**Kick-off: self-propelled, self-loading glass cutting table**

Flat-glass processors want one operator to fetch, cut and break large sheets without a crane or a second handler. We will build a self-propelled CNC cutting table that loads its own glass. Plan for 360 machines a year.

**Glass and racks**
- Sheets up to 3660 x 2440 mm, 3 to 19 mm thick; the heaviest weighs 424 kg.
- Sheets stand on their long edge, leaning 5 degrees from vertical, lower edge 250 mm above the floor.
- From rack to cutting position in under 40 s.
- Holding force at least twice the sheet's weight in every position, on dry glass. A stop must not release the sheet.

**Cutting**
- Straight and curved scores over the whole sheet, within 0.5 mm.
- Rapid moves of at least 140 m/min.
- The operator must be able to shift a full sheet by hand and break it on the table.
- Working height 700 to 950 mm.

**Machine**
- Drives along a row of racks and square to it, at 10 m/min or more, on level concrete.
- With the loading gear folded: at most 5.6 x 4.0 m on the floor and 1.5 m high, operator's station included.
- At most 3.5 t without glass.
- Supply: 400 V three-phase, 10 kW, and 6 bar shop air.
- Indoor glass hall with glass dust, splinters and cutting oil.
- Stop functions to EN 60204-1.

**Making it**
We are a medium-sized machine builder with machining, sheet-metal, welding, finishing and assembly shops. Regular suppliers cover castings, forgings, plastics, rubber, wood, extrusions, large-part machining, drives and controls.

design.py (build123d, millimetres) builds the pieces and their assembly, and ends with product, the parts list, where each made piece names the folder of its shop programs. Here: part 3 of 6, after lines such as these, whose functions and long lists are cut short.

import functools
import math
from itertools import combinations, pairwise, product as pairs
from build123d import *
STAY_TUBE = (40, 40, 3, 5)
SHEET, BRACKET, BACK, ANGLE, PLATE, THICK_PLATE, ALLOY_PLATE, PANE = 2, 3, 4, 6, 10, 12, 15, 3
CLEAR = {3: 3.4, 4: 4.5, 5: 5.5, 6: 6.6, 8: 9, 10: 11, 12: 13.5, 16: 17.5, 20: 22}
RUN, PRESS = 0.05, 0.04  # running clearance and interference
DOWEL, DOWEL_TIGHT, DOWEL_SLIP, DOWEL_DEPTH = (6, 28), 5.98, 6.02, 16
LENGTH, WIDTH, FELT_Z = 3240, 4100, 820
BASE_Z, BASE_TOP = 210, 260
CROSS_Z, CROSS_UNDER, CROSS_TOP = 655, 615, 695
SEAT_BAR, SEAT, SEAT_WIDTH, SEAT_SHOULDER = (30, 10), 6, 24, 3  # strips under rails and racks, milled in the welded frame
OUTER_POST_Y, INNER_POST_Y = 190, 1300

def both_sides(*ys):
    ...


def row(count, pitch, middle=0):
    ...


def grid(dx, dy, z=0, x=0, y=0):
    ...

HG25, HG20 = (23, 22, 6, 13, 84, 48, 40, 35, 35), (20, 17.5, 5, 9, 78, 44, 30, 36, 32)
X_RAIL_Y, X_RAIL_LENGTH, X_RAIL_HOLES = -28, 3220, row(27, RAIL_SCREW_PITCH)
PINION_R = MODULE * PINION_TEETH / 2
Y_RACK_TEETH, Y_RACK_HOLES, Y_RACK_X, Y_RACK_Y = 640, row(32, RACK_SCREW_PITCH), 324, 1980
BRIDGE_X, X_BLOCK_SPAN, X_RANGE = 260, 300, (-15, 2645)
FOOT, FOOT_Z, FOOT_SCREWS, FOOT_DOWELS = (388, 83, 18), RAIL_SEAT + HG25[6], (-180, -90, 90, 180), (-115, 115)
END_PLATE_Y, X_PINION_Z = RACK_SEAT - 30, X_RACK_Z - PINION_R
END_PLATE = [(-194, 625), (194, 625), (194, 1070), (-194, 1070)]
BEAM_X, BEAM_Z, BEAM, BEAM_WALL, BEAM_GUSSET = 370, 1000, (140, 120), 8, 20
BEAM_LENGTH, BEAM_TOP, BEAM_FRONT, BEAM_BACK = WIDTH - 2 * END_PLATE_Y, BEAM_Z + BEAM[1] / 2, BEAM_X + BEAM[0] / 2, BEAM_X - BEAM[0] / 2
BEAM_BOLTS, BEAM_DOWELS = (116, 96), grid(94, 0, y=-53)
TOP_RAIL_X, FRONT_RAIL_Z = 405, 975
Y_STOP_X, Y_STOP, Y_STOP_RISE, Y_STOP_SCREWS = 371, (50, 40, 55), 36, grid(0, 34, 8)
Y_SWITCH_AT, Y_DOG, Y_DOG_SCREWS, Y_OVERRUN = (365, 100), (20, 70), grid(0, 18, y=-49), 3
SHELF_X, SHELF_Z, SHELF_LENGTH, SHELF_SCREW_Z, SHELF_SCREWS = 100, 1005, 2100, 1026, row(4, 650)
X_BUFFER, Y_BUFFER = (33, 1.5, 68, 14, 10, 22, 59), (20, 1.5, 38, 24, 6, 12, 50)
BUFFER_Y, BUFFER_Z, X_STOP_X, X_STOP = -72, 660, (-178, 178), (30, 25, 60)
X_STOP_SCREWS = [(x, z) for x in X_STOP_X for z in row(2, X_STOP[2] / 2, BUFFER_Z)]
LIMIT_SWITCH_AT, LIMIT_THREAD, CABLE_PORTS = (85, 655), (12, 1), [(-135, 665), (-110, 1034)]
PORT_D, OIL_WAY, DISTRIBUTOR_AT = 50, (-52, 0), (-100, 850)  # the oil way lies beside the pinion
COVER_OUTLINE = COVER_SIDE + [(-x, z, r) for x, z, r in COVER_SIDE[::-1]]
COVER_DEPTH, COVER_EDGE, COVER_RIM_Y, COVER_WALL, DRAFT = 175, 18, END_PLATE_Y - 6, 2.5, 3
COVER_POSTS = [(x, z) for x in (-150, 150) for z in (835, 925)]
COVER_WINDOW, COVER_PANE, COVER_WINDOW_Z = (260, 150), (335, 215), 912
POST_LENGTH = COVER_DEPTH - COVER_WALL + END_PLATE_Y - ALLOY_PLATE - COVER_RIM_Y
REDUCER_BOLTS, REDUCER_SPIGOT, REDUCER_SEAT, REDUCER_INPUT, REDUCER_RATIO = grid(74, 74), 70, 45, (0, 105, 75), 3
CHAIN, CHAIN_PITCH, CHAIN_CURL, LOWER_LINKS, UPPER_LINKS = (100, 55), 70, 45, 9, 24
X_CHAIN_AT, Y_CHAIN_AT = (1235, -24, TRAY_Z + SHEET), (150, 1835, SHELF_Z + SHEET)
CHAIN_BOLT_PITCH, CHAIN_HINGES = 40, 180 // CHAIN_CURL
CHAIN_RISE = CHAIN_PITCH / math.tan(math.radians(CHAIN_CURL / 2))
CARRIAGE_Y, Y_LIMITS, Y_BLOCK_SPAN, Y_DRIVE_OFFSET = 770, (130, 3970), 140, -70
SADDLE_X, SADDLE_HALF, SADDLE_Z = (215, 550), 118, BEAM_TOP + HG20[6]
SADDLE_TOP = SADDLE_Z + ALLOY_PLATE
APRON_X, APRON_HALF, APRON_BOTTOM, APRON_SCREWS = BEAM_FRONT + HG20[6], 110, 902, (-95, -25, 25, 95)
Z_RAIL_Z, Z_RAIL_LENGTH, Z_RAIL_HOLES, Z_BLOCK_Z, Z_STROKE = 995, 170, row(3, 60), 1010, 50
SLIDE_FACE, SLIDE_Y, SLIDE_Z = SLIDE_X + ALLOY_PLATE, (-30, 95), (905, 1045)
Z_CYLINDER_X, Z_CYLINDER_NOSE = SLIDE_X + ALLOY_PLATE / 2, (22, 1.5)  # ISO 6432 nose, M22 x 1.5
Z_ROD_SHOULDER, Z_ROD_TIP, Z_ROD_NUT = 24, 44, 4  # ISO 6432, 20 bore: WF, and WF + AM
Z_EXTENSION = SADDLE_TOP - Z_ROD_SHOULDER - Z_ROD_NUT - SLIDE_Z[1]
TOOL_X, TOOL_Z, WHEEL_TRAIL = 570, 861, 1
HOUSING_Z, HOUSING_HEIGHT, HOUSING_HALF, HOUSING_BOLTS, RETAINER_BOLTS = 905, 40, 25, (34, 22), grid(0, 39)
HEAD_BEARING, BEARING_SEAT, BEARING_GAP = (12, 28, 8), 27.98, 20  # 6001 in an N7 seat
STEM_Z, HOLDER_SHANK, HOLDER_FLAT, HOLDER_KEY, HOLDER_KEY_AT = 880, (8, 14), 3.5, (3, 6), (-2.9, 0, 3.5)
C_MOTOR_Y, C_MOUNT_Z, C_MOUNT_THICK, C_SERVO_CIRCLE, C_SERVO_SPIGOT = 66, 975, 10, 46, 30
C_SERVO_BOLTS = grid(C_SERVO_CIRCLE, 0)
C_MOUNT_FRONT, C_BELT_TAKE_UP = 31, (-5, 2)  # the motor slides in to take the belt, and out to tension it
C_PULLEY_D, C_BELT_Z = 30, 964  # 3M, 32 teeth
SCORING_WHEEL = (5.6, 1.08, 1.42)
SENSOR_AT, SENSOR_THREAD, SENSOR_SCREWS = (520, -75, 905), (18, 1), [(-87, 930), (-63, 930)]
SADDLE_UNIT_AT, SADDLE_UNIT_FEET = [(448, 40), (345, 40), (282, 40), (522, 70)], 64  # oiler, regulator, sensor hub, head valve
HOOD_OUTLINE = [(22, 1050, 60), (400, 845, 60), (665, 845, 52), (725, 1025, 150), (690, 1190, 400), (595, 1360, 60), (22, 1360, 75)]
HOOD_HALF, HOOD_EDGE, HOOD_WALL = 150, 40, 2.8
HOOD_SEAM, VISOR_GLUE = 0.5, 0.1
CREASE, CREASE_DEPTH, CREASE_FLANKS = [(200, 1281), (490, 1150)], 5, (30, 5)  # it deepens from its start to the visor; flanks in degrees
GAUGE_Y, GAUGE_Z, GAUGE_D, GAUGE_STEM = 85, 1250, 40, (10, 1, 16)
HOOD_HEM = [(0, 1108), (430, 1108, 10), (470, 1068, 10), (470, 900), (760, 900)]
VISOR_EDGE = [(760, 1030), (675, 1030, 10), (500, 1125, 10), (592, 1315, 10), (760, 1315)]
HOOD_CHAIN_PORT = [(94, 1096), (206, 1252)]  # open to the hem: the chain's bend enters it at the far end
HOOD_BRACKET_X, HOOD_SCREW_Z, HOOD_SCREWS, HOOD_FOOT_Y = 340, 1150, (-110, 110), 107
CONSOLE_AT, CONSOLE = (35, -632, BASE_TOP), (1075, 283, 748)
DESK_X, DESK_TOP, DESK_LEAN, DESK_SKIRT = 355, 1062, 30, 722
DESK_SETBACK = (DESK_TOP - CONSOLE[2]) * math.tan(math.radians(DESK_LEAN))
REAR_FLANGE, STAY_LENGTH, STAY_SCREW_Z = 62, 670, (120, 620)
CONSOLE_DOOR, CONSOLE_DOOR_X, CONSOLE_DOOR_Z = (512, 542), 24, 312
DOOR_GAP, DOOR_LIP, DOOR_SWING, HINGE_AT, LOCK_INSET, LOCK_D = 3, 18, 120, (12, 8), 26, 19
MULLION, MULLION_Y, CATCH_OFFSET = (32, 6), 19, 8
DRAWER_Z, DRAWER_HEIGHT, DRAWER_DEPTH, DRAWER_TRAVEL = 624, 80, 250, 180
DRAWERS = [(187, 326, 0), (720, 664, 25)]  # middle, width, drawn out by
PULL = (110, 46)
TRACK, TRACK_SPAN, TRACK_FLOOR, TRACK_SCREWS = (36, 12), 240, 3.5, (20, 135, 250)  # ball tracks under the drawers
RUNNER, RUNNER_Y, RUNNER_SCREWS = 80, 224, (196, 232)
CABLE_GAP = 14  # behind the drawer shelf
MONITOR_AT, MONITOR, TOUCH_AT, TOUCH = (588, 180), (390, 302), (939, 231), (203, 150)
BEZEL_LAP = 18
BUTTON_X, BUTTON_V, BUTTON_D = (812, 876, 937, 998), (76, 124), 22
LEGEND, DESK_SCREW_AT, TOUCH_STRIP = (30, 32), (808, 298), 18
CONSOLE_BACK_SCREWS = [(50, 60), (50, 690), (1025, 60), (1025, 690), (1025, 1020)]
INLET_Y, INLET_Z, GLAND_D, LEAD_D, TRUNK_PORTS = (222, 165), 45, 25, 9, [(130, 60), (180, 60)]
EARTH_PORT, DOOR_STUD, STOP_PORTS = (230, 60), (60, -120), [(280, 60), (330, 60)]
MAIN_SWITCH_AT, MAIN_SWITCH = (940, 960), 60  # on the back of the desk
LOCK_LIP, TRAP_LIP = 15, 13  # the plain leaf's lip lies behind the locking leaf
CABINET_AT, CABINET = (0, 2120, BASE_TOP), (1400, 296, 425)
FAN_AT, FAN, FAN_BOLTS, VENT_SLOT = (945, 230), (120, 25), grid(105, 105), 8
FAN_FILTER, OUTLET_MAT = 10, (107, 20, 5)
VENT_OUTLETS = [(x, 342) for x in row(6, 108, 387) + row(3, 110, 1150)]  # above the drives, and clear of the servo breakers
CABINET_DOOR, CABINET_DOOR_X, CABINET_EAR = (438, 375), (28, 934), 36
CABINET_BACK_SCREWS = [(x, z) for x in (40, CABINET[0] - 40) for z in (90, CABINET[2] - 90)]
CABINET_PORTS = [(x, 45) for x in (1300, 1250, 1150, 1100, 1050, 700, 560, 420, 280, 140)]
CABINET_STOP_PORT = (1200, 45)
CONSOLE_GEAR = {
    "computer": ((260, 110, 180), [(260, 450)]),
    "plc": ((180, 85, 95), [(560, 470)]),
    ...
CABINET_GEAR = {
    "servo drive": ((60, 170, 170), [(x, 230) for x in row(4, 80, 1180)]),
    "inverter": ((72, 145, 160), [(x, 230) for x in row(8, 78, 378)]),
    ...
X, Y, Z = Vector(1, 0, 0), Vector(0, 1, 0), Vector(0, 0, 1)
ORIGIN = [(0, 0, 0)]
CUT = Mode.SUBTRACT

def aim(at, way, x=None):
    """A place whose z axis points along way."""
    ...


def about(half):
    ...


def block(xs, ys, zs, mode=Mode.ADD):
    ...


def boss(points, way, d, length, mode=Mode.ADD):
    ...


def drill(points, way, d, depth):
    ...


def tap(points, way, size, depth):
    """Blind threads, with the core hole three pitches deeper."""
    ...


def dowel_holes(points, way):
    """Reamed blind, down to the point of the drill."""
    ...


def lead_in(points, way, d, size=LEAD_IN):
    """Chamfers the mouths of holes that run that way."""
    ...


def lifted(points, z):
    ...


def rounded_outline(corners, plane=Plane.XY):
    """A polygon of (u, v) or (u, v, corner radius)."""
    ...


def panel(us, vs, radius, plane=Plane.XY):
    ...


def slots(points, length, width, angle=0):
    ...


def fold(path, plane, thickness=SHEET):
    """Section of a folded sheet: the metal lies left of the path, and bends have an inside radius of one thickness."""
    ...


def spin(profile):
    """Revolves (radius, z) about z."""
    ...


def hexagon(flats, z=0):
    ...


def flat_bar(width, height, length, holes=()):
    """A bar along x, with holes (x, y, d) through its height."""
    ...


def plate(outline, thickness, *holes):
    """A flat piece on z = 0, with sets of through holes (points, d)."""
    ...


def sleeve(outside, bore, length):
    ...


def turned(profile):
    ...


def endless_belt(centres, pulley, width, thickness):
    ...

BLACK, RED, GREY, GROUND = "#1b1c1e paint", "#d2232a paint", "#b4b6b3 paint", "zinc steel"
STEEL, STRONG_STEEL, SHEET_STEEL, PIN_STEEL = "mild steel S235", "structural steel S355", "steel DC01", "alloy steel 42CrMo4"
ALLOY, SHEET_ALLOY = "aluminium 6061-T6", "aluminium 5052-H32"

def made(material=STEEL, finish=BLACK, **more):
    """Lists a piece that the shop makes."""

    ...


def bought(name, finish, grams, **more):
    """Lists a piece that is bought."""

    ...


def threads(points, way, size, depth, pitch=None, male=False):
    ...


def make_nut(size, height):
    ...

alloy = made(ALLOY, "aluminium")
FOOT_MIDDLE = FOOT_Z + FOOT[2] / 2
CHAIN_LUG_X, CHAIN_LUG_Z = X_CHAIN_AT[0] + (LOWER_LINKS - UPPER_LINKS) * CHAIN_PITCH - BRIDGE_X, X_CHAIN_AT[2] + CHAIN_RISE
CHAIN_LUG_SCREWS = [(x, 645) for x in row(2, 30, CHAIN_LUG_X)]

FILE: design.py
@alloy
def make_end_plate():
    """About the pinion's axis."""
    down = lambda points: [(p[0], p[1] - X_PINION_Z) for p in points]
    beam_bolts = grid(*BEAM_BOLTS, x=BEAM_X - BRIDGE_X, y=BEAM_Z)
    return plate(
        rounded_outline([(*p, 15) for p in down(END_PLATE)]),
        ALLOY_PLATE,
        (ORIGIN, REDUCER_SPIGOT),
        (REDUCER_BOLTS + down([DISTRIBUTOR_AT]), 6),
        ([OIL_WAY], 5),
        (down(beam_bolts + [(x, FOOT_MIDDLE) for x in FOOT_SCREWS]), CLEAR[8]),
        (down([(BEAM_X - BRIDGE_X + x, BEAM_Z + z) for x, z, _ in BEAM_DOWELS] + [(x, FOOT_MIDDLE) for x in FOOT_DOWELS]), DOWEL_SLIP),
        (down(COVER_POSTS), CLEAR[6]),
        (down(X_STOP_SCREWS), CLEAR[10]),
        (down(CHAIN_LUG_SCREWS), CLEAR[5]),
        (down([LIMIT_SWITCH_AT]), LIMIT_THREAD[0]),
        (down(CABLE_PORTS), PORT_D),
    )


@alloy
def make_bridge_foot():
    length, depth, thick = FOOT
    with BuildPart() as part:
        extrude(panel(about(length / 2), (0, depth), 3), thick)
        drill([p for x in row(2, X_BLOCK_SPAN) for p in grid(*HG25[7:], 0, x, X_RAIL_Y - END_PLATE_Y)], Z, CLEAR[6], thick)
        tap([(x, 0, thick / 2) for x in FOOT_SCREWS], Y, 8, 18)
        dowel_holes([(x, 0, thick / 2) for x in FOOT_DOWELS], Y)
    return part.part


@made(finish="zinc steel")
def make_y_stop_block():
    """Stands on the beam with its back against the end plate, and holds a shock absorber toward the saddle's edge."""
    with BuildPart() as part:
        add(flat_bar(*Y_STOP, [(Y_STOP_RISE, 0, Y_BUFFER[0])]))
        drill(Y_STOP_SCREWS, X, CLEAR[8], Y_STOP[2])
    return part.part


@made(finish="zinc steel")
def make_y_switch_dog():
    return plate(panel(about(Y_DOG[0] / 2), (-Y_DOG[1], 0), 2), BACK, (Y_DOG_SCREWS, CLEAR[5]))


@bought("split snap bushing for a 50 hole in a 15 panel", "black plastic", 9)
def make_cable_grommet():
    r = PORT_D / 2
    return turned([(r - 3, 2), (r + 3, 2), (r + 3, 0), (r, 0), (r, -ALLOY_PLATE), (r + 0.5, -ALLOY_PLATE), (r - 1, -ALLOY_PLATE - 2), (r - 3, -ALLOY_PLATE - 2)])


@bought("oil distributor with three metering outlets and M6 stud", "brass", 120, threads=threads(ORIGIN, -Z, 6, 10, male=True))
def make_oil_distributor():
    with BuildPart() as part:
        extrude(panel(about(22), about(12), 2), 20)
        boss(ORIGIN, -Z, 6, 10)
    return part.part


@made(finish="zinc steel")
def make_x_stop_block():
    return flat_bar(*X_STOP, [(x, 0, 10) for x in row(2, X_STOP[2] / 2, X_STOP[2] / 2)])


@alloy
def make_cover_post():
    with BuildPart() as part:
        boss(ORIGIN, Z, 16, POST_LENGTH)
        tap(ORIGIN, Z, 6, 14)
        tap([(0, 0, POST_LENGTH)], -Z, 6, 14)
    return part.part


@made(SHEET_STEEL)
def make_chain_lug():
    """Hangs from the inside of the near end plate, and carries the moving end of the X chain."""
    reach = X_CHAIN_AT[1] - END_PLATE_Y - BRACKET
    with BuildPart() as part:
        extrude(fold([(-BRACKET, 660 - CHAIN_LUG_Z), (-BRACKET, -BRACKET), (reach + 40, -BRACKET)], Plane.YZ, BRACKET), 25, both=True)
        drill([(x - CHAIN_LUG_X, 0, z - CHAIN_LUG_Z) for x, z in CHAIN_LUG_SCREWS], -Y, CLEAR[5], BRACKET)
        drill(grid(0, CHAIN_BOLT_PITCH, y=reach), -Z, CLEAR[5], BRACKET)
    return part.part


@made(SHEET_ALLOY, "aluminium")
def make_chain_shelf():
    """Along x, with y running back from the beam."""
    depth = BEAM_BACK - SHELF_X
    with BuildPart() as part:
        extrude(fold([(0, 36), (0, 0), (depth, 0), (depth, -40)], Plane.YZ), SHELF_LENGTH / 2, both=True)
        drill([(x, 0, SHELF_SCREW_Z - SHELF_Z) for x in SHELF_SCREWS], Y, 6, SHEET)
        drill(grid(0, CHAIN_BOLT_PITCH, 0, Y_CHAIN_AT[1] - (WIDTH - SHELF_LENGTH - 1) / 2, BEAM_BACK - Y_CHAIN_AT[0]), Z, CLEAR[5], SHEET)
    return part.part


def formed_body(outline, depth, edge, inset=0.0):
    """The outside of a formed shell that stands on its rim at z = 0; with an inset, the room inside it."""
    with BuildPart() as part:
        with BuildSketch():
            add(rounded_outline(outline))
            if inset:
                offset(amount=-inset)
        extrude(amount=depth - inset)
        draft(part.faces().sort_by(Axis.Z)[1:-1], Plane.XY, DRAFT)
        fillet(part.edges().group_by(Axis.Z)[-1], edge - inset)
    return part.part


def cover_body(inset=0.0):
    return formed_body([(x, z - COVER_WINDOW_Z, r) for x, z, r in COVER_OUTLINE], COVER_DEPTH, COVER_EDGE, inset)


def cover_opening():
    return panel(about(COVER_WINDOW[0] / 2), about(COVER_WINDOW[1] / 2), 15)


@made("ABS", "#e0262a plastic")
def make_end_cover():
    with BuildPart() as part:
        add(cover_body())
        add(cover_body(COVER_WALL), mode=CUT)
        extrude(cover_opening(), COVER_DEPTH, mode=CUT)
        drill([(x, z - COVER_WINDOW_Z, 0) for x, z in COVER_POSTS], Z, 8, COVER_DEPTH)
    return part.part


@made("acrylic", "#17181c plastic")
def make_cover_window():
    return plate(panel(about(COVER_PANE[0] / 2), about(COVER_PANE[1] / 2), 10), PANE, ([(x, z - COVER_WINDOW_Z) for x, z in COVER_POSTS], 7))


# ================================================================ carriage and head
Z_CYLINDER = "low-friction air cylinder ISO 6432, 20 bore x 50 stroke, 6 bar, double acting, with position sensor"
TOOL = "scoring wheel holder, keyed 8 shank, with carbide wheel 5.6 x 1.08 x 1.42, 145 degrees"
Z_PISTON, Z_CYLINDER_TOP = (38 + Z_STROKE, 50 + Z_STROKE), 68 + Z_STROKE
Z_EXTENSION_STUD, Z_EXTENSION_FLATS = [(3, -13), (4, -12), (4, -3), (3.1, -3), (3.1, 0)], 14
Y_PINION_X = Y_RACK_X - PINION_R
Y_CHAIN_END = Y_CHAIN_AT[1] + (LOWER_LINKS - UPPER_LINKS) * CHAIN_PITCH - CARRIAGE_Y
Y_CHAIN_Z = Y_CHAIN_AT[2] + CHAIN_RISE
TOW_SCREWS = grid(0, 30, x=SADDLE_X[0] + 22, y=Y_CHAIN_END)
HUB_SOCKETS = grid(16, 12, 38) + grid(16, 36, 38)
HOOD_FEET = [(HOOD_BRACKET_X + x, side * HOOD_FOOT_Y) for x in HOOD_SCREWS for side in (-1, 1)]
HOUSING_SCREWS = [(y, z) for y, z, _ in grid(*HOUSING_BOLTS, y=HOUSING_Z + HOUSING_HEIGHT / 2)]
C_MOUNT_SCREWS = [(y, C_MOUNT_Z + C_MOUNT_THICK / 2) for y in row(2, 30, C_MOTOR_Y)]
BEARING_STACK = 2 * HEAD_BEARING[2] + BEARING_GAP
STEM_SHOULDER, STEM_SEAT = HOUSING_Z - STEM_Z, C_BELT_Z + 6 - STEM_Z
TOOL_STEM = [(9, 0), (9, STEM_SHOULDER - 4), (8, STEM_SHOULDER - 3), (8, STEM_SHOULDER), (6, STEM_SHOULDER), (6, STEM_SEAT - 3.5), (5.5, STEM_SEAT - 3)]
TOOL_STEM += [(3.9, STEM_SEAT - 3), (3.9, STEM_SEAT), (5, STEM_SEAT), (5, STEM_SEAT + 11), (4, STEM_SEAT + 12)]


@alloy
def make_saddle():
    """About the tool's axis."""
    back = lambda points: [(p[0] - TOOL_X, p[1]) for p in points]
    drive = lambda points: [(Y_PINION_X + p[0], Y_DRIVE_OFFSET + p[1]) for p in points]
    return plate(
        panel([x - TOOL_X for x in SADDLE_X], about(SADDLE_HALF), 8),
        ALLOY_PLATE,
        (back(drive(ORIGIN)), REDUCER_SPIGOT),
        (back(drive(REDUCER_BOLTS)), 6),
        (back(drive([(0, -OIL_WAY[0])])), CLEAR[5]),
        (back([p for y in row(2, Y_BLOCK_SPAN) for p in grid(HG20[8], HG20[7], 0, TOP_RAIL_X, y)]), CLEAR[5]),
        (back([(APRON_X + ALLOY_PLATE / 2, y) for y in APRON_SCREWS]), CLEAR[6]),
        (back([(Z_CYLINDER_X, 0)]), Z_CYLINDER_NOSE[0]),
        (back([Y_SWITCH_AT]), LIMIT_THREAD[0]),
        (back(TOW_SCREWS + HOOD_FEET + [p for at in SADDLE_UNIT_AT for p in grid(0, SADDLE_UNIT_FEET, 0, *at)]), 5),
    )


@alloy
def make_apron():
    """x runs along the bridge, and y up to its top edge."""
    down = lambda points: [(p[0], p[1] - SADDLE_Z) for p in points]
    blocks = [p for y in row(2, Y_BLOCK_SPAN) for p in grid(*HG20[7:], 0, y, FRONT_RAIL_Z)]
    with BuildPart() as part:
        add(plate(panel(about(APRON_HALF), (APRON_BOTTOM - SADDLE_Z, 0), 4), ALLOY_PLATE, (down(blocks), CLEAR[5]), (down(SENSOR_SCREWS + [(0, Z_RAIL_Z + z) for z in Z_RAIL_HOLES]), 5)))
        tap([(x, 0, ALLOY_PLATE / 2) for x in APRON_SCREWS], -Y, 6, 13)
    return part.part


@made(ALLOY, "aluminium", threads=threads([(0, SLIDE_Z[1] - Z_BLOCK_Z, ALLOY_PLATE / 2)], -Y, 8, 16))
def make_head_slide():
    down = lambda points: [(y, z - Z_BLOCK_Z) for y, z in points]
    with BuildPart() as part:
        add(plate(panel(SLIDE_Y, [z - Z_BLOCK_Z for z in SLIDE_Z], 4), ALLOY_PLATE, (grid(HG20[8], HG20[7]) + down(HOUSING_SCREWS + C_MOUNT_SCREWS), CLEAR[5])))
        tap([(0, SLIDE_Z[1] - Z_BLOCK_Z, ALLOY_PLATE / 2)], -Y, 8, 16)
    return part.part


@alloy
def make_spindle_housing():
    back = SLIDE_FACE - TOOL_X
    with BuildPart() as part:
        extrude(panel((back, HOUSING_HALF), about(HOUSING_HALF), 2), HOUSING_HEIGHT)
        drill(ORIGIN, Z, BEARING_SEAT, BEARING_STACK)
        lead_in(ORIGIN, Z, BEARING_SEAT)
        drill(ORIGIN, Z, HEAD_BEARING[1] - 4, HOUSING_HEIGHT)
        tap([(back, y, z - HOUSING_Z) for y, z in HOUSING_SCREWS], X, 5, 12)
        tap(RETAINER_BOLTS, Z, 4, 9)
    return part.part


@made(finish="zinc steel")
def make_bearing_retainer():
    return plate(panel(about(20), about(HOUSING_HALF + 1), 8), BRACKET, (ORIGIN, HEAD_BEARING[1] - 4), (RETAINER_BOLTS, CLEAR[4]))


@bought("BEARING 6001", "steel", 14)
def make_head_bearing_outer():
    return sleeve(HEAD_BEARING[1], 17.2, HEAD_BEARING[2])


@bought("BEARING 6001", "steel", 8)
def make_head_bearing_inner():
    return sleeve(17.1, HEAD_BEARING[0], HEAD_BEARING[2])


@made(finish="zinc steel")
def make_bearing_spacer():
    return sleeve(16, 12.2, BEARING_GAP)


@made("stainless steel 303", "stainless steel")
def make_tool_stem():
    with BuildPart() as part:
        spin([(0, 0), *TOOL_STEM, (0, TOOL_STEM[-1][1])])
        drill(ORIGIN, Z, HOLDER_SHANK[0], HOLDER_SHANK[1] + 1)
        drill([(0, 0, HOLDER_SHANK[1] / 2)], X, 4, 10)
        drill([Z * HOLDER_KEY_AT[2]], -X, HOLDER_KEY[0] - PRESS / 2, 10)
    return part.part


@bought(TOOL, "steel", 25)
def make_wheel_holder():
    """It goes in one way only: its groove over the stem's pin, and its flat under the set screw."""
    drop = TOOL_Z + SCORING_WHEEL[0] / 2 - STEM_Z
    with BuildPart() as part:
        spin([(0, HOLDER_SHANK[1]), (HOLDER_SHANK[0] / 2 - 0.01, HOLDER_SHANK[1]), (HOLDER_SHANK[0] / 2 - 0.01, 0), (7, 0), (7, -7), (4, drop - 1.6), (0, drop - 1.6)])
        block(about(8), about(SCORING_WHEEL[1] / 2 + 0.02), (drop - 3, drop + 3.5), CUT)
        boss([(-WHEEL_TRAIL, -2, drop)], Y, SCORING_WHEEL[2] - 0.03, 4)
        block((-HOLDER_SHANK[0], HOLDER_KEY_AT[0] + 0.2), about(HOLDER_KEY[0] / 2 + 0.01), (0, HOLDER_SHANK[1]), CUT)
        block((HOLDER_FLAT, HOLDER_SHANK[0]), about(HOLDER_SHANK[0]), (3, HOLDER_SHANK[1] - 3), CUT)
    return part.part


@bought(TOOL, "blackened steel", 0.2)
def make_scoring_wheel():
    r, half, bore = (size / 2 for size in SCORING_WHEEL)
    return turned([(bore, -half), (r - 0.17, -half), (r, 0), (r - 0.17, half), (bore, half)])


@alloy
def make_c_motor_mount():
    back, (inward, outward) = SLIDE_FACE - TOOL_X, C_BELT_TAKE_UP
    with BuildPart() as part:
        extrude(panel((back, C_MOUNT_FRONT), (inward - HOUSING_HALF, HOUSING_HALF), 2), C_MOUNT_THICK)
        for points, width in ((ORIGIN, C_SERVO_SPIGOT + 0.2), (C_SERVO_BOLTS, CLEAR[4])):
            extrude(slots([(p[0], (inward + outward) / 2) for p in points], width + outward - inward, width, 90), C_MOUNT_THICK, mode=CUT)
        tap([(back, y - C_MOTOR_Y, z - C_MOUNT_Z) for y, z in C_MOUNT_SCREWS], X, 5, 12)
    return part.part


def c_pulley(bore, nose):
    with BuildPart() as part:
        Cylinder(C_PULLEY_D / 2, 14)
        boss([(0, 0, -7), (0, 0, 6)], Z, C_PULLEY_D + 4, 1)
        boss(ORIGIN, -Z, 16.5, nose)
        Hole(bore / 2)
        drill(ORIGIN, X, 4, C_PULLEY_D)
    return part.part


@bought("3M timing pulley, 32 teeth, bore 12, long hub", "aluminium", 28, threads=threads([(6, 0, 0)], X, 4, 9))
def make_stem_pulley():
    return c_pulley(HEAD_BEARING[0], C_BELT_Z - HOUSING_Z - BEARING_STACK)


@bought("3M timing pulley, 32 teeth, bore 8", "aluminium", 26, threads=threads([(4, 0, 0)], X, 4, 11))
def make_c_motor_pulley():
    return c_pulley(8, 7)


@bought("timing belt 3M x 228, 9 wide", "black rubber", 6, material="rubber")
def make_c_belt():
    return endless_belt(C_MOTOR_Y, C_PULLEY_D, 9, 1.3)


@bought(Z_CYLINDER, "stainless steel", 170, threads=threads(ORIGIN, -Z, Z_CYLINDER_NOSE[0], ALLOY_PLATE, Z_CYLINDER_NOSE[1], male=True))
def make_z_cylinder():
    nose, top = Z_CYLINDER_NOSE[0] / 2, Z_PISTON[1]
    barrel = [(14, 0), (14, 16), (11, 16), (11, top), (14, top), (14, Z_CYLINDER_TOP), (0, Z_CYLINDER_TOP)]
    return turned([(4, -ALLOY_PLATE), (nose, -ALLOY_PLATE), (nose, 0), *barrel, (0, top), (10, top), (10, Z_PISTON[0] - Z_STROKE), (4, Z_PISTON[0] - Z_STROKE)])


@bought(Z_CYLINDER, "chrome", 55, threads=threads([Z * -Z_ROD_TIP], Z, 8, Z_ROD_TIP - Z_ROD_SHOULDER - Z_ROD_NUT, male=True))
def make_z_piston_rod():
    """With its lock nut."""
    with BuildPart() as part:
        boss([Z * Z_PISTON[0]], Z, 20 - 2 * RUN, Z_PISTON[1] - Z_PISTON[0])
        boss([Z * Z_PISTON[0]], -Z, 8 - RUN, Z_PISTON[0] + Z_ROD_SHOULDER)
        boss([Z * -Z_ROD_SHOULDER], -Z, 8, Z_ROD_TIP - Z_ROD_SHOULDER)
        extrude(hexagon(13, -Z_ROD_SHOULDER), -Z_ROD_NUT)
    return part.part


@made("free-cutting steel 11SMnPb30", "zinc steel", threads=threads([Z * -3], -Z, 8, 10, male=True))
def make_z_rod_extension():
    with BuildPart() as part:
        extrude(hexagon(Z_EXTENSION_FLATS), Z_EXTENSION)
        spin([(0, Z_EXTENSION_STUD[0][1]), *Z_EXTENSION_STUD, (0, 0)])
        tap([Z * Z_EXTENSION], -Z, 8, 19)
    return part.part


@made(SHEET_STEEL, "zinc steel")
def make_sensor_bracket():
    reach = SENSOR_AT[0] - APRON_X - ALLOY_PLATE
    with BuildPart() as part:
        extrude(fold([(0, 36), (0, 0), (reach + 18, 0)], Plane.XZ, BRACKET), 20, both=True)
        drill([(0, y - SENSOR_AT[1], z - SENSOR_AT[2]) for y, z in SENSOR_SCREWS], X, CLEAR[5], BRACKET)
        drill([(reach, 0, 0)], Z, SENSOR_THREAD[0], BRACKET)
    return part.part


@bought("photoelectric edge sensor M18 x 1, 24 V", "nickel", 60, threads=threads(ORIGIN, -Z, SENSOR_THREAD[0], 25, SENSOR_THREAD[1], male=True))
def make_edge_sensor():
    with BuildPart() as part:
        boss([(0, 0, -25)], Z, SENSOR_THREAD[0], 60)
        extrude(hexagon(24), 4)
    return part.part


def saddle_feet():
    extrude(panel(about(15), about(SADDLE_UNIT_FEET / 2 + 6), 3), 4)
    drill(grid(0, SADDLE_UNIT_FEET), Z, CLEAR[5], 4)


@bought("cutting oil reservoir 0.2 l with 24 V drip valve", "#d9cf9f plastic", 380)
def make_oiler():
    with BuildPart() as part:
        saddle_feet()
        spin([(0, 4), (15, 4), (15, 35), (25, 40), (25, 150, 6), (10, 150), (10, 162), (0, 162)])
    return part.part


@bought("proportional pressure regulator 24 V, 0 to 6 bar", "#c8c8c4 plastic", 350)
def make_pressure_regulator():
    with BuildPart() as part:
        saddle_feet()
        extrude(panel(about(25), about(25), 4, Plane.XY.offset(4)), 95)
    return part.part


@bought("5/2 solenoid valve 24 V, spring return, with inlet check valve, on a foot", "#8b8f93 plastic", 160)
def make_head_valve():
    """At rest it lifts the head, and its check valve keeps it up when the air is dumped."""
    with BuildPart() as part:
        saddle_feet()
        extrude(panel(about(11), about(26), 2), 40)
    return part.part


@bought("sensor and actuator distributor 24 V, eight M8 sockets", "#d8b021 plastic", 70)
def make_sensor_hub():
    with BuildPart() as part:
        saddle_feet()
        extrude(panel(about(15), about(26), 3), 30)
        boss(HUB_SOCKETS, -Z, 9, 8)
    return part.part


@made(SHEET_STEEL)
def make_tow_bracket():
    """Stands on the saddle's rear edge, and carries the moving end of the Y chain."""
    rise, reach = Y_CHAIN_Z - SADDLE_TOP - BRACKET, Y_CHAIN_AT[0] - SADDLE_X[0]
    with BuildPart() as part:
        extrude(fold([(reach - 40, rise), (0, rise), (0, 0), (32, 0)], Plane.XZ, BRACKET), 24, both=True)
        drill([(x - SADDLE_X[0], y - Y_CHAIN_END, 0) for x, y, _ in TOW_SCREWS], Z, CLEAR[5], BRACKET)
        drill(grid(CHAIN_BOLT_PITCH, 0, rise, reach), Z, CLEAR[5], BRACKET)
    return part.part


@made()
def make_hood_bracket():
    inside = HOOD_HALF - HOOD_WALL - HOOD_FOOT_Y
    with BuildPart() as part:
        extrude(fold([(-8, 0), (inside, 0), (inside, HOOD_SCREW_Z - SADDLE_TOP + 10)], Plane.YZ, ANGLE), 10, both=True)
        drill(ORIGIN, Z, CLEAR[5], ANGLE)
        drill([(0, inside, HOOD_SCREW_Z - SADDLE_TOP)], -Y, 5, ANGLE)
    return part.part


# ---------------------------------------------------------------- hood: two formed halves, x forward and y up from the saddle
def on_hood(points):
    return [(p[0] - TOOL_X, p[1] - SADDLE_TOP, *p[2:]) for p in points]

def crease(inset):
    """What the crease takes from the hood's side: a steep flank that looks up, and a shallow one above it."""
    start, end = (Vector(x, y, HOOD_HALF - HOOD_SEAM / 2 - inset) for x, y in on_hood(CREASE))
    steep, shallow = (1 / math.tan(math.radians(angle)) for angle in CREASE_FLANKS)
    up, height = Z.cross(end - start).normalized(), 2 * CREASE_DEPTH
    floor = end - start + (up * steep - Z) * CREASE_DEPTH
    across = Plane(start - up * inset * math.tan(math.radians(CREASE_FLANKS[0] / 2)), up, end - start)
    with BuildPart() as part:
        extrude(rounded_outline([(0, 0), (height * shallow, height), (-height * steep, height)], across), 1.9 * floor.length, dir=floor.normalized())
    return part.part


@functools.cache
def hood_body(inset=0.0):
    with BuildPart() as part:
        add(formed_body(on_hood(HOOD_OUTLINE), HOOD_HALF - HOOD_SEAM / 2, HOOD_EDGE, inset))
        add(crease(inset), mode=CUT)
    return part.part


def gauge_seat():
    """On the rear wall of the near half, which leans by its draft."""
    rear = HOOD_OUTLINE[0][0] + GAUGE_Y * math.tan(math.radians(DRAFT))
    return Plane((rear - TOOL_X, GAUGE_Z - SADDLE_TOP, GAUGE_Y), Y, (-X).rotate(Axis.Y, DRAFT))


def hood_trim(visor=False):
    """What is kept of a formed half."""
    if visor:
        return Face(rounded_outline(on_hood(VISOR_EDGE)).wire().offset_2d(-VISOR_GLUE))
    return rounded_outline(on_hood([*HOOD_HEM, *VISOR_EDGE, (760, 1400), (0, 1400)]))


def hood_port():
    return panel(*zip(*on_hood(HOOD_CHAIN_PORT)), 8)


def hood_half(side, visor=False):
    """side is 1 for the near half, whose crown points to +z, and -1 for the far half, which has the port of the chain."""
    with BuildPart() as part:
        add(hood_body())
        add(hood_body(HOOD_WALL), mode=CUT)
        extrude(hood_trim(visor), HOOD_HALF + 1, both=True, mode=Mode.INTERSECT)
        if not visor:
            drill(lifted(on_hood([(HOOD_BRACKET_X + x, HOOD_SCREW_Z) for x in HOOD_SCREWS]), HOOD_HALF), -Z, 6.5, 2 * HOOD_WALL)
        if not visor and side < 0:
            extrude(hood_port(), HOOD_HALF, mode=CUT)
        if not visor and side > 0:
            drill([gauge_seat().origin], -gauge_seat().z_dir, GAUGE_STEM[0] + 0.5, 2 * HOOD_WALL)
        if side < 0:
            mirror(about=Plane.XY, mode=Mode.REPLACE)
    return part.part


@made("ABS", "#e0262a plastic")
def make_near_hood():
    return hood_half(1)


@made("ABS", "#e0262a plastic")
def make_far_hood():
    return hood_half(-1)


@made("acrylic", "#17181c plastic")
def make_near_visor():
    return hood_half(1, visor=True)


@made("acrylic", "#17181c plastic")
def make_far_visor():
    return hood_half(-1, visor=True)


@bought("pressure gauge 40, 0 to 6 bar, with an M10 x 1 bulkhead stem for 4 mm hose", "chrome", 60, threads=threads(ORIGIN, -Z, GAUGE_STEM[0], GAUGE_STEM[2], GAUGE_STEM[1], male=True))
def make_pressure_gauge():
    """Shows the cutting pressure."""
    r = GAUGE_D / 2
    return turned([(0, -GAUGE_STEM[2]), (GAUGE_STEM[0] / 2, -GAUGE_STEM[2]), (GAUGE_STEM[0] / 2, 0), (r, 0), (r, 14, 2), (r - 3, 14), (r - 3, 12), (0, 12)])


@bought("lock nut M10 x 1", "nickel", 3, threads=threads(ORIGIN, Z, GAUGE_STEM[0], 4, GAUGE_STEM[1]))
def make_gauge_nut():
    return make_nut(GAUGE_STEM[0], 4)


# ================================================================ console and cabinet
grey_sheet, red_sheet = made(SHEET_STEEL, GREY), made(SHEET_STEEL, RED)
DESK = Plane((0, 0, CONSOLE[2]), x_dir=X, z_dir=(-Y).rotate(Axis.X, -DESK_LEAN))
BUTTONS = [(x, v) for v, columns in zip(BUTTON_V, (BUTTON_X, BUTTON_X[1:])) for x in columns]
LOCK, DRAWER_SLIDE = "quarter-turn cam lock, 19 mm, with round or long escutcheon", "linear ball track 36 x 12 with an 80 carriage and end stops, 180 travel"


def on_desk(points, out=0):
    return [tuple(DESK.from_local_coords((p[0], p[1], out))) for p in points]


def screen_bolts(size, at=(0, 0)):
    return grid(size[0] - BEZEL_LAP + 2, size[1] - 2 * BEZEL_LAP, 0, *at)


def door_opening(x, size, count, middle):
    return panel((x - DOOR_GAP, x + count * (size[0] + DOOR_GAP)), row(2, size[1] + 2 * DOOR_GAP, middle), 1, Plane.XZ)


def side_panel(depth, height, screws, side=1):
    """Upright in the plane x = 0, with a rear flange toward that side; screws are (offset, z, size)."""
    with BuildPart() as part:
        extrude(fold([(side * REAR_FLANGE, depth), (0, depth), (0, 0)][::side], Plane.XY), height)
        for offset_x, z, size in screws:
            drill([(side * offset_x, depth, z)], -Y, size, SHEET)
    return part.part


def gear_holes(gear):
    return [(x, z + dz) for size, places in gear.values() for x, z in places for dz in about(size[2] / 2 + 8)]


STAY_HOLES = [(STAY_TUBE[0] / 2, z, CLEAR[5]) for z in STAY_SCREW_Z]


@bought("hexagon weld nut DIN 929 M5", GREY, 2, material=STEEL, threads=threads(ORIGIN, Z, 5, 4))
def make_weld_nut():
    return plate(hexagon(10), 4, (ORIGIN, 5))


@bought("weld-on earth stud M6 with ring lugs and nut", "zinc steel", 9, material=STEEL)
def make_earth_stud():
    with BuildPart() as part:
        spin([(0, 0), (7, 0), (7, 5), (3, 5), (3, 14), (0, 14)])
        extrude(hexagon(10, 5), 5)
    return part.part


@grey_sheet
def make_console_front():
    width, depth, height = CONSOLE
    with BuildPart() as part:
        extrude(fold([(0, height - SHEET), (0, 0), (depth - 5, 0)], Plane.YZ.offset(SHEET)), width - 2 * SHEET)
        block((DESK_X + SHEET, width), (0, SHEET), (DESK_SKIRT, height), CUT)
        extrude(door_opening(CONSOLE_DOOR_X, CONSOLE_DOOR, 2, CONSOLE_DOOR_Z), -SHEET, mode=CUT)
        for middle, wide, _ in DRAWERS:
            extrude(panel(row(2, wide + 4, middle), (DRAWER_Z - 2, DRAWER_Z + DRAWER_HEIGHT + 2), 1, Plane.XZ), -SHEET, mode=CUT)
    return part.part


@grey_sheet
def make_console_left_side():
    with BuildPart() as part:
        add(side_panel(CONSOLE[1], CONSOLE[2] - SHEET, STAY_HOLES + [(x, z, CLEAR[5]) for x, z in CONSOLE_BACK_SCREWS[:2]]))
        drill([(0, y, INLET_Z) for y in INLET_Y], X, GLAND_D + 0.5, SHEET)
    return part.part


@grey_sheet
def make_console_right_side():
    with BuildPart() as part:
        add(side_panel(CONSOLE[1], DESK_TOP, STAY_HOLES + [(CONSOLE[0] - x, z, CLEAR[5]) for x, z in CONSOLE_BACK_SCREWS[2:]], side=-1))
        split(bisect_by=DESK, keep=Keep.BOTTOM)
        block((-REAR_FLANGE, 0), (CONSOLE[1] - 2 * SHEET, CONSOLE[1]), (DESK_TOP - SHEET, DESK_TOP), CUT)
        drill([(0, y, 80) for y in (80, 173)], -X, 8, SHEET)
    return part.part


@grey_sheet
def make_console_ledge():
    return plate(panel((0, DESK_X), (0, CONSOLE[1]), 1), SHEET)


@grey_sheet
def make_desk_cheek():
    _, depth, height = CONSOLE
    return plate(rounded_outline([(0, -SHEET), (depth, -SHEET), (depth, DESK_TOP - height), (DESK_SETBACK, DESK_TOP - height), (0, 0)]), SHEET)


@grey_sheet
def make_desk_panel():
    width, depth, height = CONSOLE
    with BuildPart() as part:
        extrude(fold([(depth, DESK_TOP), (DESK_SETBACK, DESK_TOP), (0, height), (0, DESK_SKIRT)], Plane.YZ.offset(DESK_X + SHEET)), width - DESK_X - 2 * SHEET)
        for at, size in ((MONITOR_AT, MONITOR), (TOUCH_AT, TOUCH)):
            extrude(panel(*[row(2, s - 2 * BEZEL_LAP + 2, middle) for s, middle in zip(size, at)], 2, DESK), -SHEET, mode=CUT)
            drill(on_desk(screen_bolts(size, at)), -DESK.z_dir, CLEAR[4], SHEET)
        drill(on_desk(BUTTONS), -DESK.z_dir, BUTTON_D + 0.5, SHEET)  # IEC 60947-5-1, 22 mm
        drill(on_desk([DESK_SCREW_AT]), -DESK.z_dir, CLEAR[4], SHEET)
    return part.part


@grey_sheet
def make_console_back():
    width, _, height = CONSOLE
    outline = rounded_outline([(0, 0, 2), (width, 0, 2), (width, DESK_TOP, 2), (DESK_X, DESK_TOP, 2), (DESK_X, height, 2), (0, height, 2)])
    stays = [(x, z) for x in row(2, width - STAY_TUBE[0], width / 2) for z in STAY_SCREW_Z]
    return plate(outline, BACK, (CONSOLE_BACK_SCREWS + stays, 6), (gear_holes(CONSOLE_GEAR), 4), ([*TRUNK_PORTS, EARTH_PORT, *STOP_PORTS], GLAND_D + 0.5), ([MAIN_SWITCH_AT], BUTTON_D + 0.5))


@grey_sheet
def make_drawer_shelf():
    lip = CONSOLE[1] - CABLE_GAP - BRACKET
    with BuildPart() as part:
        extrude(fold([(SHEET, -BRACKET), (lip, -BRACKET), (lip, -25)], Plane.YZ.offset(SHEET), BRACKET), CONSOLE[0] - 2 * SHEET)
        drill([(x, y, 0) for middle, _, _ in DRAWERS for x in row(2, TRACK_SPAN, middle) for y in TRACK_SCREWS], -Z, CLEAR[4], BRACKET)
    return part.part


def drawer(width):
    with BuildPart() as part:
        extrude(fold([(0, DRAWER_HEIGHT), (0, 0), (DRAWER_DEPTH, 0), (DRAWER_DEPTH, DRAWER_HEIGHT)], Plane.YZ), width / 2 - SHEET, both=True)
        extrude(panel(about(PULL[0] / 2 - 16), row(2, PULL[1] - 10, DRAWER_HEIGHT / 2 + 4), 1, Plane.XZ), -SHEET, mode=CUT)
        drill([(x, 0, DRAWER_HEIGHT / 2 + 4) for x in row(2, PULL[0] - 14)], Y, CLEAR[4], SHEET)
        drill([(x, y, 0) for x in row(2, TRACK_SPAN) for y in RUNNER_SCREWS], Z, 5, SHEET)
    return part.part


@red_sheet
def make_small_drawer():
    return drawer(DRAWERS[0][1])


@red_sheet
def make_keyboard_drawer():
    return drawer(DRAWERS[1][1])


@red_sheet
def make_drawer_side():
    return plate(panel((0, DRAWER_DEPTH), (0, DRAWER_HEIGHT), 1), SHEET)


def runner_section(play=0.0):
    """The carriage across its track."""
    side = [(15 + play, TRACK_FLOOR + RUN - play), (15 + play, 9 + play), (11 + play, 9 + play), (11 + play, TRACK[1])]
    return rounded_outline(side + [(-x, z) for x, z in side[::-1]], Plane.XZ.offset(-RUNNER_Y - RUNNER / 2))


@bought(DRAWER_SLIDE, "aluminium", 150, threads=threads([(0, y, 0) for y in TRACK_SCREWS], Z, 4, TRACK_FLOOR))
def make_drawer_track():
    with BuildPart() as part:
        block(about(TRACK[0] / 2), row(2, RUNNER + DRAWER_TRAVEL + 3, RUNNER_Y - DRAWER_TRAVEL / 2), (0, TRACK[1] - 1))
        extrude(runner_section(RUN), RUNNER + DRAWER_TRAVEL, mode=CUT)
        drill([(0, y, 0) for y in TRACK_SCREWS], Z, 4, TRACK_FLOOR)
    return part.part


@bought(DRAWER_SLIDE, "zinc steel", 90, threads=threads([(0, y, TRACK[1]) for y in RUNNER_SCREWS], -Z, 4, 7))
def make_drawer_carriage():
    with BuildPart() as part:
        extrude(runner_section(), RUNNER)
        drill([(0, y, TRACK[1]) for y in RUNNER_SCREWS], -Z, 4, 7)
    return part.part


@bought("recessed drawer pull 110 x 46, with brass thread inserts", "#dcdcd8 plastic", 40, threads=threads(grid(PULL[0] - 14, 0), Z, 4, 4.5))
def make_drawer_pull():
    w, h = PULL[0] / 2, PULL[1] / 2
    with BuildPart() as part:
        extrude(panel(about(w), about(h), 4), 6)
        extrude(panel(about(w - 17), about(h - 6), 3), -16)
        extrude(panel(about(w - 19), (8 - h, h - 16), 2, Plane.XY.offset(6)), -20, mode=CUT)
        drill(grid(PULL[0] - 14, 0), Z, 4, 4.5)
    return part.part


def door(size, lock):
    """The hinge edge is x = 0, and the face y = 0."""
    width, height = size
    lip = [(width, LOCK_LIP)] if lock else [(width, DOOR_LIP - SHEET), (width + TRAP_LIP, DOOR_LIP - SHEET)]
    with BuildPart() as part:
        extrude(fold([(0, DOOR_LIP), (0, 0), (width, 0), *lip], Plane.XY), height / 2, both=True)
        if lock:
            drill([(width - LOCK_INSET, 0, 0)], Y, LOCK_D + 0.4, SHEET)
    return part.part


@red_sheet
def make_console_door():
    return door(CONSOLE_DOOR, lock=False)


@red_sheet
def make_console_lock_door():
    return door(CONSOLE_DOOR, lock=True)


@red_sheet
def make_cabinet_door():
    return door(CABINET_DOOR, lock=False)


@red_sheet
def make_cabinet_lock_door():
    return door(CABINET_DOOR, lock=True)


@made(finish=GREY)
def make_console_mullion():
    return flat_bar(*MULLION, DRAWER_Z - TRACK[1] - SHEET - BRACKET, [(CONSOLE_DOOR_Z + 100, CATCH_OFFSET, 4)])


@made(finish=GREY)
def make_cabinet_mullion():
    return flat_bar(*MULLION, CABINET[2] - 2 * SHEET, [(CABINET[2] / 2 + 100, CATCH_OFFSET, 4)])


@bought("pot magnet door catch 14 x 17 with M4 stud", "zinc steel", 18, threads=threads(ORIGIN, -Z, 4, 6, male=True))
def make_door_magnet():
    return turned([(0, -6), (2, -6), (2, 0), (7, 0), (7, MULLION_Y - SHEET), (0, MULLION_Y - SHEET)])


@bought("weld-on block for a concealed 6 mm pin hinge", GREY, 72, material=STEEL)
def make_hinge_block():
    """z = 0 is the door's edge."""
    with BuildPart() as part:
        block((-6, 40), about(6), (0.2, 18))
        drill(ORIGIN, Z, 6, 18)
    return part.part


@bought("headed pin 6 x 55 with a grooved end, drawn by its head", "zinc steel", 14, material=STEEL)
def make_hinge_pin():
    return turned([(0, -43.2), (5, -43.2), (5, -40.2), (3, -40.2), (3, 14), (2.2, 14.8), (0, 14.8)])


@bought("weld-on barrel 12 x 40 for a concealed 6 mm pin hinge", RED, 28, material=STEEL)
def make_hinge_barrel():
    return turned([(3 + RUN, 0), (6, 0), (6, -40), (3 + RUN, -40)])


@bought(LOCK, "chrome", 40, threads=threads(ORIGIN, -Z, LOCK_D, 16, 1, male=True))
def make_lock_body():
    return turned([(6, 6), (13, 6), (17, 0), (LOCK_D / 2, 0), (LOCK_D / 2, -MULLION_Y - MULLION[1]), (6, -MULLION_Y - MULLION[1])])


@bought(LOCK, "chrome", 110, threads=threads(ORIGIN, -Z, LOCK_D, 16, 1, male=True))
def make_long_lock_body():
    with BuildPart() as part:
        add(make_lock_body())
        add(plate(panel(about(17), about(55), 8), 5, (ORIGIN, 12)))
    return part.part


@bought(LOCK, "zinc steel", 25, threads=threads([(0, 0, -MULLION_Y - MULLION[1] - 3)], Z, 4, 10))
def make_lock_plug():
    back = MULLION_Y + MULLION[1] + 0.1
    with BuildPart() as part:
        spin([(0, 8), (9, 8), (9, 6), (6 - RUN / 2, 6), (6 - RUN / 2, -back), (0, -back)])
        block(about(4), about(4), (-back - 2.9, -back))
        block(about(1), about(5), (2, 8), CUT)
        drill([(0, 0, -back - 2.9)], Z, 4, 10)
    return part.part


@bought("cam for quarter-turn lock, 45 mm", "zinc steel", 20)
def make_lock_cam():
    with BuildPart() as part:
        extrude(panel((-10, 36), about(9), 6), -3)
        block(about(4), about(4), (-3, 0), CUT)
    return part.part


@bought("large washer ISO 7093, 4.3 x 12 x 1", "zinc steel", 1)
def make_cam_washer():
    return sleeve(12, 4.3, 1)


@bought("lock nut M19 x 1", "zinc steel", 8, threads=threads(ORIGIN, Z, LOCK_D, 4, 1))
def make_lock_nut():
    return plate(hexagon(24), 4, (ORIGIN, LOCK_D))


@grey_sheet
def make_cabinet_shell():
    width, depth, height = CABINET
    with BuildPart() as part:
        extrude(fold([(depth - 5, height), (0, height), (0, 0), (depth - 5, 0)], Plane.YZ.offset(SHEET)), width - 2 * SHEET)
        for z in (0, height - SHEET):
            block((REAR_FLANGE + 1, width - REAR_FLANGE - 1), (depth - 5, depth), (z, z + SHEET))
        for x, count in zip(CABINET_DOOR_X, (2, 1)):
            extrude(door_opening(x, CABINET_DOOR, count, height / 2), -SHEET, mode=CUT)
    return part.part


@grey_sheet
def make_cabinet_side():
    return side_panel(CABINET[1], CABINET[2], [(x, z, CLEAR[5]) for x, z in CABINET_BACK_SCREWS[:2]])


CABINET_EARS = [(x, CROSS_Z - BASE_TOP) for x in row(2, CABINET[0] + CABINET_EAR, CABINET[0] / 2)]


@grey_sheet
def make_cabinet_back():
    outline = panel((-CABINET_EAR, CABINET[0] + CABINET_EAR), (0, CABINET[2]), 2)
    tapped = gear_holes(CABINET_GEAR) + [(FAN_AT[0] + x, FAN_AT[1] + z) for x, z, _ in FAN_BOLTS]
    with BuildPart() as part:
        add(plate(outline, BACK, (CABINET_BACK_SCREWS, 6), (CABINET_EARS, 7), (tapped, 4), ([*CABINET_PORTS, CABINET_STOP_PORT], GLAND_D + 0.5)))
        extrude(slots([(FAN_AT[0], z) for z in row(7, 13, FAN_AT[1])], 100, VENT_SLOT), BACK, mode=CUT)  # air in
        extrude(slots(VENT_OUTLETS, 100, VENT_SLOT), BACK, mode=CUT)  # air out
    return part.part


@bought("axial fan 120 x 25, 230 V 15 W, 110 m3/h", "black plastic", 330)
def make_cabinet_fan():
    with BuildPart() as part:
        add(plate(panel(about(FAN[0] / 2), about(FAN[0] / 2), 6), FAN[1], (ORIGIN, FAN[0] - 4), (FAN_BOLTS, CLEAR[4])))
        boss(ORIGIN, Z, 50, FAN[1])  # impeller
        for way in (X, Y):
            boss([Z * (FAN[1] - 3) - way * (FAN[0] / 2 - 1)], way, 4, FAN[0] - 2)
    return part.part


@bought("fan filter 120 x 120 x 10, plastic frame with a replaceable mat", "black plastic", 40)
def make_fan_filter():
    """Lies between the fan and the back panel, under the fan's screws."""
    return plate(panel(about(FAN[0] / 2), about(FAN[0] / 2), 6), FAN_FILTER, (FAN_BOLTS, CLEAR[4]))


@bought("self-adhesive filter mat 107 x 20 x 5", "#47464a felt", 1)
def make_outlet_mat():
    return plate(panel(about(OUTLET_MAT[0] / 2), about(OUTLET_MAT[1] / 2), 2), OUTLET_MAT[2])


def screen(size, border):
    w, h = size[0] / 2, size[1] / 2
    with BuildPart() as part:
        extrude(panel(about(w), about(h), 5), 8)
        chamfer(part.edges().group_by(Axis.Z)[-1], 1.5)
        extrude(panel(about(w - BEZEL_LAP), about(h - BEZEL_LAP), 3), -40)
        block(about(w - border), about(h - border), (5, 8), CUT)
        drill(screen_bolts(size), Z, 4, 6.5)
    return part.part


def screen_glass(size, border):
    with BuildPart() as part:
        block(about(size[0] / 2 - border), about(size[1] / 2 - border), (5, 7))
    return part.part


@bought("panel monitor 15 inch, 24 V 20 W", "#55565a plastic", 3000, threads=threads(screen_bolts(MONITOR), Z, 4, 6.5))
def make_monitor():
    return screen(MONITOR, 39)


@bought("panel monitor 15 inch, 24 V 20 W", "#3c4f86 plastic", 350)
def make_monitor_screen():
    return screen_glass(MONITOR, 39)


@bought("touch panel 7 inch, 24 V 8 W", "#37383b plastic", 600, threads=threads(screen_bolts(TOUCH), Z, 4, 6.5))
def make_touch_panel():
    with BuildPart() as part:
        add(screen(TOUCH, 26))
        extrude(panel(about(TOUCH[0] / 2 - 3), (3 - TOUCH[1] / 2, 3 + TOUCH_STRIP - TOUCH[1] / 2), 3, Plane.XY.offset(8)), 1)
    return part.part


@bought("touch panel 7 inch, 24 V 8 W", "#6f98a6 plastic", 70)
def make_touch_screen():
    return screen_glass(TOUCH, 26)


def operator(head, wing=0, legend=False):
    """A 22 mm panel operator with its contact block, and the holder of its legend plate."""
    with BuildPart() as part:
        spin([(0, -45), (10, -45), (10, -16), (BUTTON_D / 2, -16), (BUTTON_D / 2, 0), *head, (0, head[-1][1])])
        if wing:
            extrude(panel(about(3.5), about(12), 3), wing)
        if legend:
            extrude(panel(about(LEGEND[0] / 2 - 0.5), (-LEGEND[1], 0), 2), 2)
            extrude(panel(about(LEGEND[0] / 2 - 2), (2 - LEGEND[1], -18), 1), 3)
    return part.part


def panel_part(name, finish):
    return bought(name, finish, 45, threads=threads(ORIGIN, -Z, BUTTON_D, 16, 1, male=True))


@panel_part("green illuminated push button 22 mm, 24 V", "#17a565 plastic")
def make_start_button():
    return operator([(15, 0), (15, 9), (12, 10), (12, 13)], legend=True)


@panel_part("green signal lamp 22 mm, 24 V", "#17a565 plastic")
def make_signal_lamp():
    return operator([(15, 0), (15, 5), (13, 5), (13, 15, 8)])


@panel_part("potentiometer 22 mm with a round knob, 10 kohm, 24 V", "black plastic")
def make_speed_knob():
    return operator([(16, 0), (16, 5), (12, 7), (11, 22, 2)])


@panel_part("selector switch 22 mm, 24 V", "black plastic")
def make_selector_switch():
    return operator([(15, 0), (15, 8), (12, 11)], wing=25, legend=True)


@panel_part("USB panel socket 22 mm", "#dcdcd8 plastic")
def make_usb_socket():
    with BuildPart() as part:
        add(operator([(16, 0), (15, 4)]))
        block(about(3), about(6.5), (-8, 4), CUT)
    return part.part


@panel_part("emergency stop button 22 mm, 40 mm head, two channels, 24 V", "#e8392f plastic")
def make_stop_button():
    return operator([(15, 0), (15, 10), (10, 12), (10, 20), (20, 22), (20, 32, 6)], legend=True)


@bought("operator nut M22 x 1", "black plastic", 3, threads=threads(ORIGIN, Z, BUTTON_D, 6, 1))
def make_button_nut():
    return plate(hexagon(27), 6, (ORIGIN, BUTTON_D))


@bought("red and yellow padlockable handle for a main switch, 22 mm", "#e8392f plastic", 70, threads=threads(ORIGIN, -Z, BUTTON_D, 16, 1, male=True))
def make_main_switch_handle():
    with BuildPart() as part:
        extrude(panel(about(32), about(32), 5), 4)
        spin([(0, -16), (BUTTON_D / 2, -16), (BUTTON_D / 2, 0), (26, 0), (24, 16), (0, 16)])
        extrude(panel(about(6), about(27), 5), 34)
    return part.part


@bought("main switch-disconnector, four poles, 400 V 32 A, with terminal shrouds", "#8b8f93 plastic", 220, threads=threads(ORIGIN, Z, BUTTON_D, 14, 1))
def make_main_switch():
    with BuildPart() as part:
        extrude(panel(about(MAIN_SWITCH / 2), about(MAIN_SWITCH / 2), 4), MAIN_SWITCH)
        drill(ORIGIN, Z, BUTTON_D, 14)
    return part.part


@bought("cable gland M25 x 1.5", "#dcdcd8 plastic", 22, threads=threads(ORIGIN, -Z, GLAND_D, 10, 1.5, male=True))
def make_cable_gland():
    with BuildPart() as part:
        spin([(0, -10), (GLAND_D / 2, -10), (GLAND_D / 2, 12), (15, 12), (15, 30, 5), (0, 30)])
        extrude(hexagon(30), 6)
        Hole(LEAD_D + 0.1)  # sealing insert
    return part.part


@bought("gland nut M25 x 1.5", "#dcdcd8 plastic", 4, threads=threads(ORIGIN, Z, GLAND_D, 6, 1.5))
def make_gland_nut():
    return plate(hexagon(32), 6, (ORIGIN, GLAND_D))


# ---------------------------------------------------------------- switchgear
def switchgear(size, fins=0):
    """A case on the panel z = 0, with a screw ear above and below and a row of terminals at each end."""
    width, depth, height = size
    with BuildPart() as part:
        extrude(panel(about(width / 2), about(height / 2), 2), depth)
        extrude(panel(about(10), about(height / 2 + 15), 3), 4)
        drill(grid(0, height + 16), Z, CLEAR[4], 4)
        for side in (-1, 1):
            block(about(width), sorted((side * (height / 2 - 14), side * height)), (depth - 18, depth), CUT)
            drill([(x, side * (height / 2 - 7), depth - 18) for x in row(min(width // 12, 12), 11)], -Z, 7, 4)
        for x in row(fins, 9):
            block((x - 2.5, x + 2.5), about(height), (6, 40), CUT)
    return part.part


@bought("industrial PC with four-axis motion control card, 24 V 60 W", "#37383b paint", 3500)
def make_computer():
    return switchgear(CONSOLE_GEAR["computer"][0], fins=12)


@bought("PLC, 36 inputs and 24 outputs, 24 V 15 W", "#37383b plastic", 800)
def make_plc():
    return switchgear(CONSOLE_GEAR["plc"][0])


@bought("power supply 400 V to 24 V 20 A", "aluminium", 1500)
def make_power_supply():
    return switchgear(CONSOLE_GEAR["power supply"][0], fins=5)


@bought("radio remote control receiver 24 V, with two-channel stop output", "#d8b021 plastic", 450)
def make_radio_receiver():
    return switchgear(CONSOLE_GEAR["radio receiver"][0])


@bought("circuit breaker, four poles, 400 V 32 A", "#dcdcd8 plastic", 500)
def make_breaker():
    return switchgear(CONSOLE_GEAR["breaker"][0])


@bought("contactor 400 V 32 A, 24 V coil", "#8b8f93 plastic", 550)
def make_contactor():
    return switchgear(CONSOLE_GEAR["contactor"][0])


@bought("fuse block, eleven poles: 3 x 25 A, 3 x 6 A and 3 x 4 A at 400 V, 2 x 6 A at 24 V", "#dcdcd8 plastic", 600)
def make_fuse_block():
    return switchgear(CONSOLE_GEAR["fuse block"][0])


@bought("two-channel safety relay 24 V, with instant and 1 s delayed contacts", "#d8b021 plastic", 200)
def make_safety_relay():
    return switchgear(CONSOLE_GEAR["safety relay"][0])


@bought("terminal strip with earth bar, 400 V 32 A", "#8b8f93 plastic", 600)
def make_terminal_strip():
    return switchgear(CONSOLE_GEAR["terminal strip"][0])


@bought("servo drive 230 V, 8 A, 24 A peak, with quick stop, braking resistor, dynamic brake and safe torque off", "#37383b plastic", 1300)
def make_servo_drive():
    return switchgear(CABINET_GEAR["servo drive"][0], fins=5)


@bought("vector frequency inverter 400 V, 4.2 A, 6.3 A peak, with torque limit, quick stop and brake output", "#55565a plastic", 1500)
def make_inverter():
    return switchgear(CABINET_GEAR["inverter"][0], fins=7)


@bought("distribution terminals for three phases, neutral, earth and the stop circuit, 400 V 32 A", "#8b8f93 plastic", 400)
def make_cabinet_terminals():
    return switchgear(CABINET_GEAR["cabinet terminals"][0])


@bought("three circuit breakers on a busbar, three poles, 400 V 10 A", "#dcdcd8 plastic", 1100)
def make_inverter_breakers():
    return switchgear(CABINET_GEAR["inverter breakers"][0])


@bought("five circuit breakers on a busbar, phase and neutral, 230 V: 13, 13, 10, 2 and 1 A", "#dcdcd8 plastic", 900)
def make_servo_breakers():
    return switchgear(CABINET_GEAR["servo breakers"][0])


# ================================================================ places
def along_y(x, y, z, way=1):
    return Pos(x, y, z) * Rot(0, 0, 90 * way)


def upright(x, y, z=BASE_TOP):
    return Pos(x, y, z) * Rot(0, -90, 0)


def on(frames, points=ORIGIN, way=Z, lift=0):
    """A place at each point of each frame, facing that way and lifted along it."""
    return [frame * aim(Vector(p) + way * lift, way, None if abs(way.X) > 0.9 else X) for frame in frames for p in points]


def each(frames, *places):
    return [frame * place for frame in frames for place in places]


def cheeks(gap, thickness=PLATE):
    """Where two plates stand, one each side of a gap."""
    return [(0, 0, -gap / 2 - thickness), (0, 0, gap / 2)]


def seats(frames, xs, shoulder):
    """Where the strips lie under rails or racks whose datum edge is at shoulder."""
    return on(frames, [(x, shoulder + SEAT_BAR[0] / 2 - SEAT_WIDTH, SEAT_BAR[1] / 2 - SEAT) for x in xs])


def lever_at(start, end, y):
    """z along the table's y, and x from start to end in the side view."""
    return aim((start[0], y, start[1]), Y, (end[0] - start[0], 0, end[1] - start[1]))


def curls(travel=0):
    """The angle at each hinge of a drag chain; its bend moves half as far as the axis."""
    bend = LOWER_LINKS + travel // (2 * CHAIN_PITCH)
    return [CHAIN_CURL * (bend <= k < bend + CHAIN_HINGES) for k in range(LOWER_LINKS + CHAIN_HINGES + UPPER_LINKS)]


def chain(seat):
    """The places of a drag chain's fixed anchor, links and moving anchor."""
    links = [seat * Pos(-CHAIN_PITCH / 2, 0, CHAIN[1] / 2)]
    for angle in curls():
        links.append(Plane(links[-1] * Pos(CHAIN_PITCH, 0, 0) * Rot(0, -angle, 0)).location)
    return links


SIDES = list(zip(both_sides(0), (1, -1)))  # each rim, and the way inward from it
SIDE_FRAMES = [Pos(LENGTH / 2, y, 0) * Rot(0, 0, 90 - 90 * way) for y, way in SIDES]
TIE_Y = both_sides(OUTER_POST_Y)
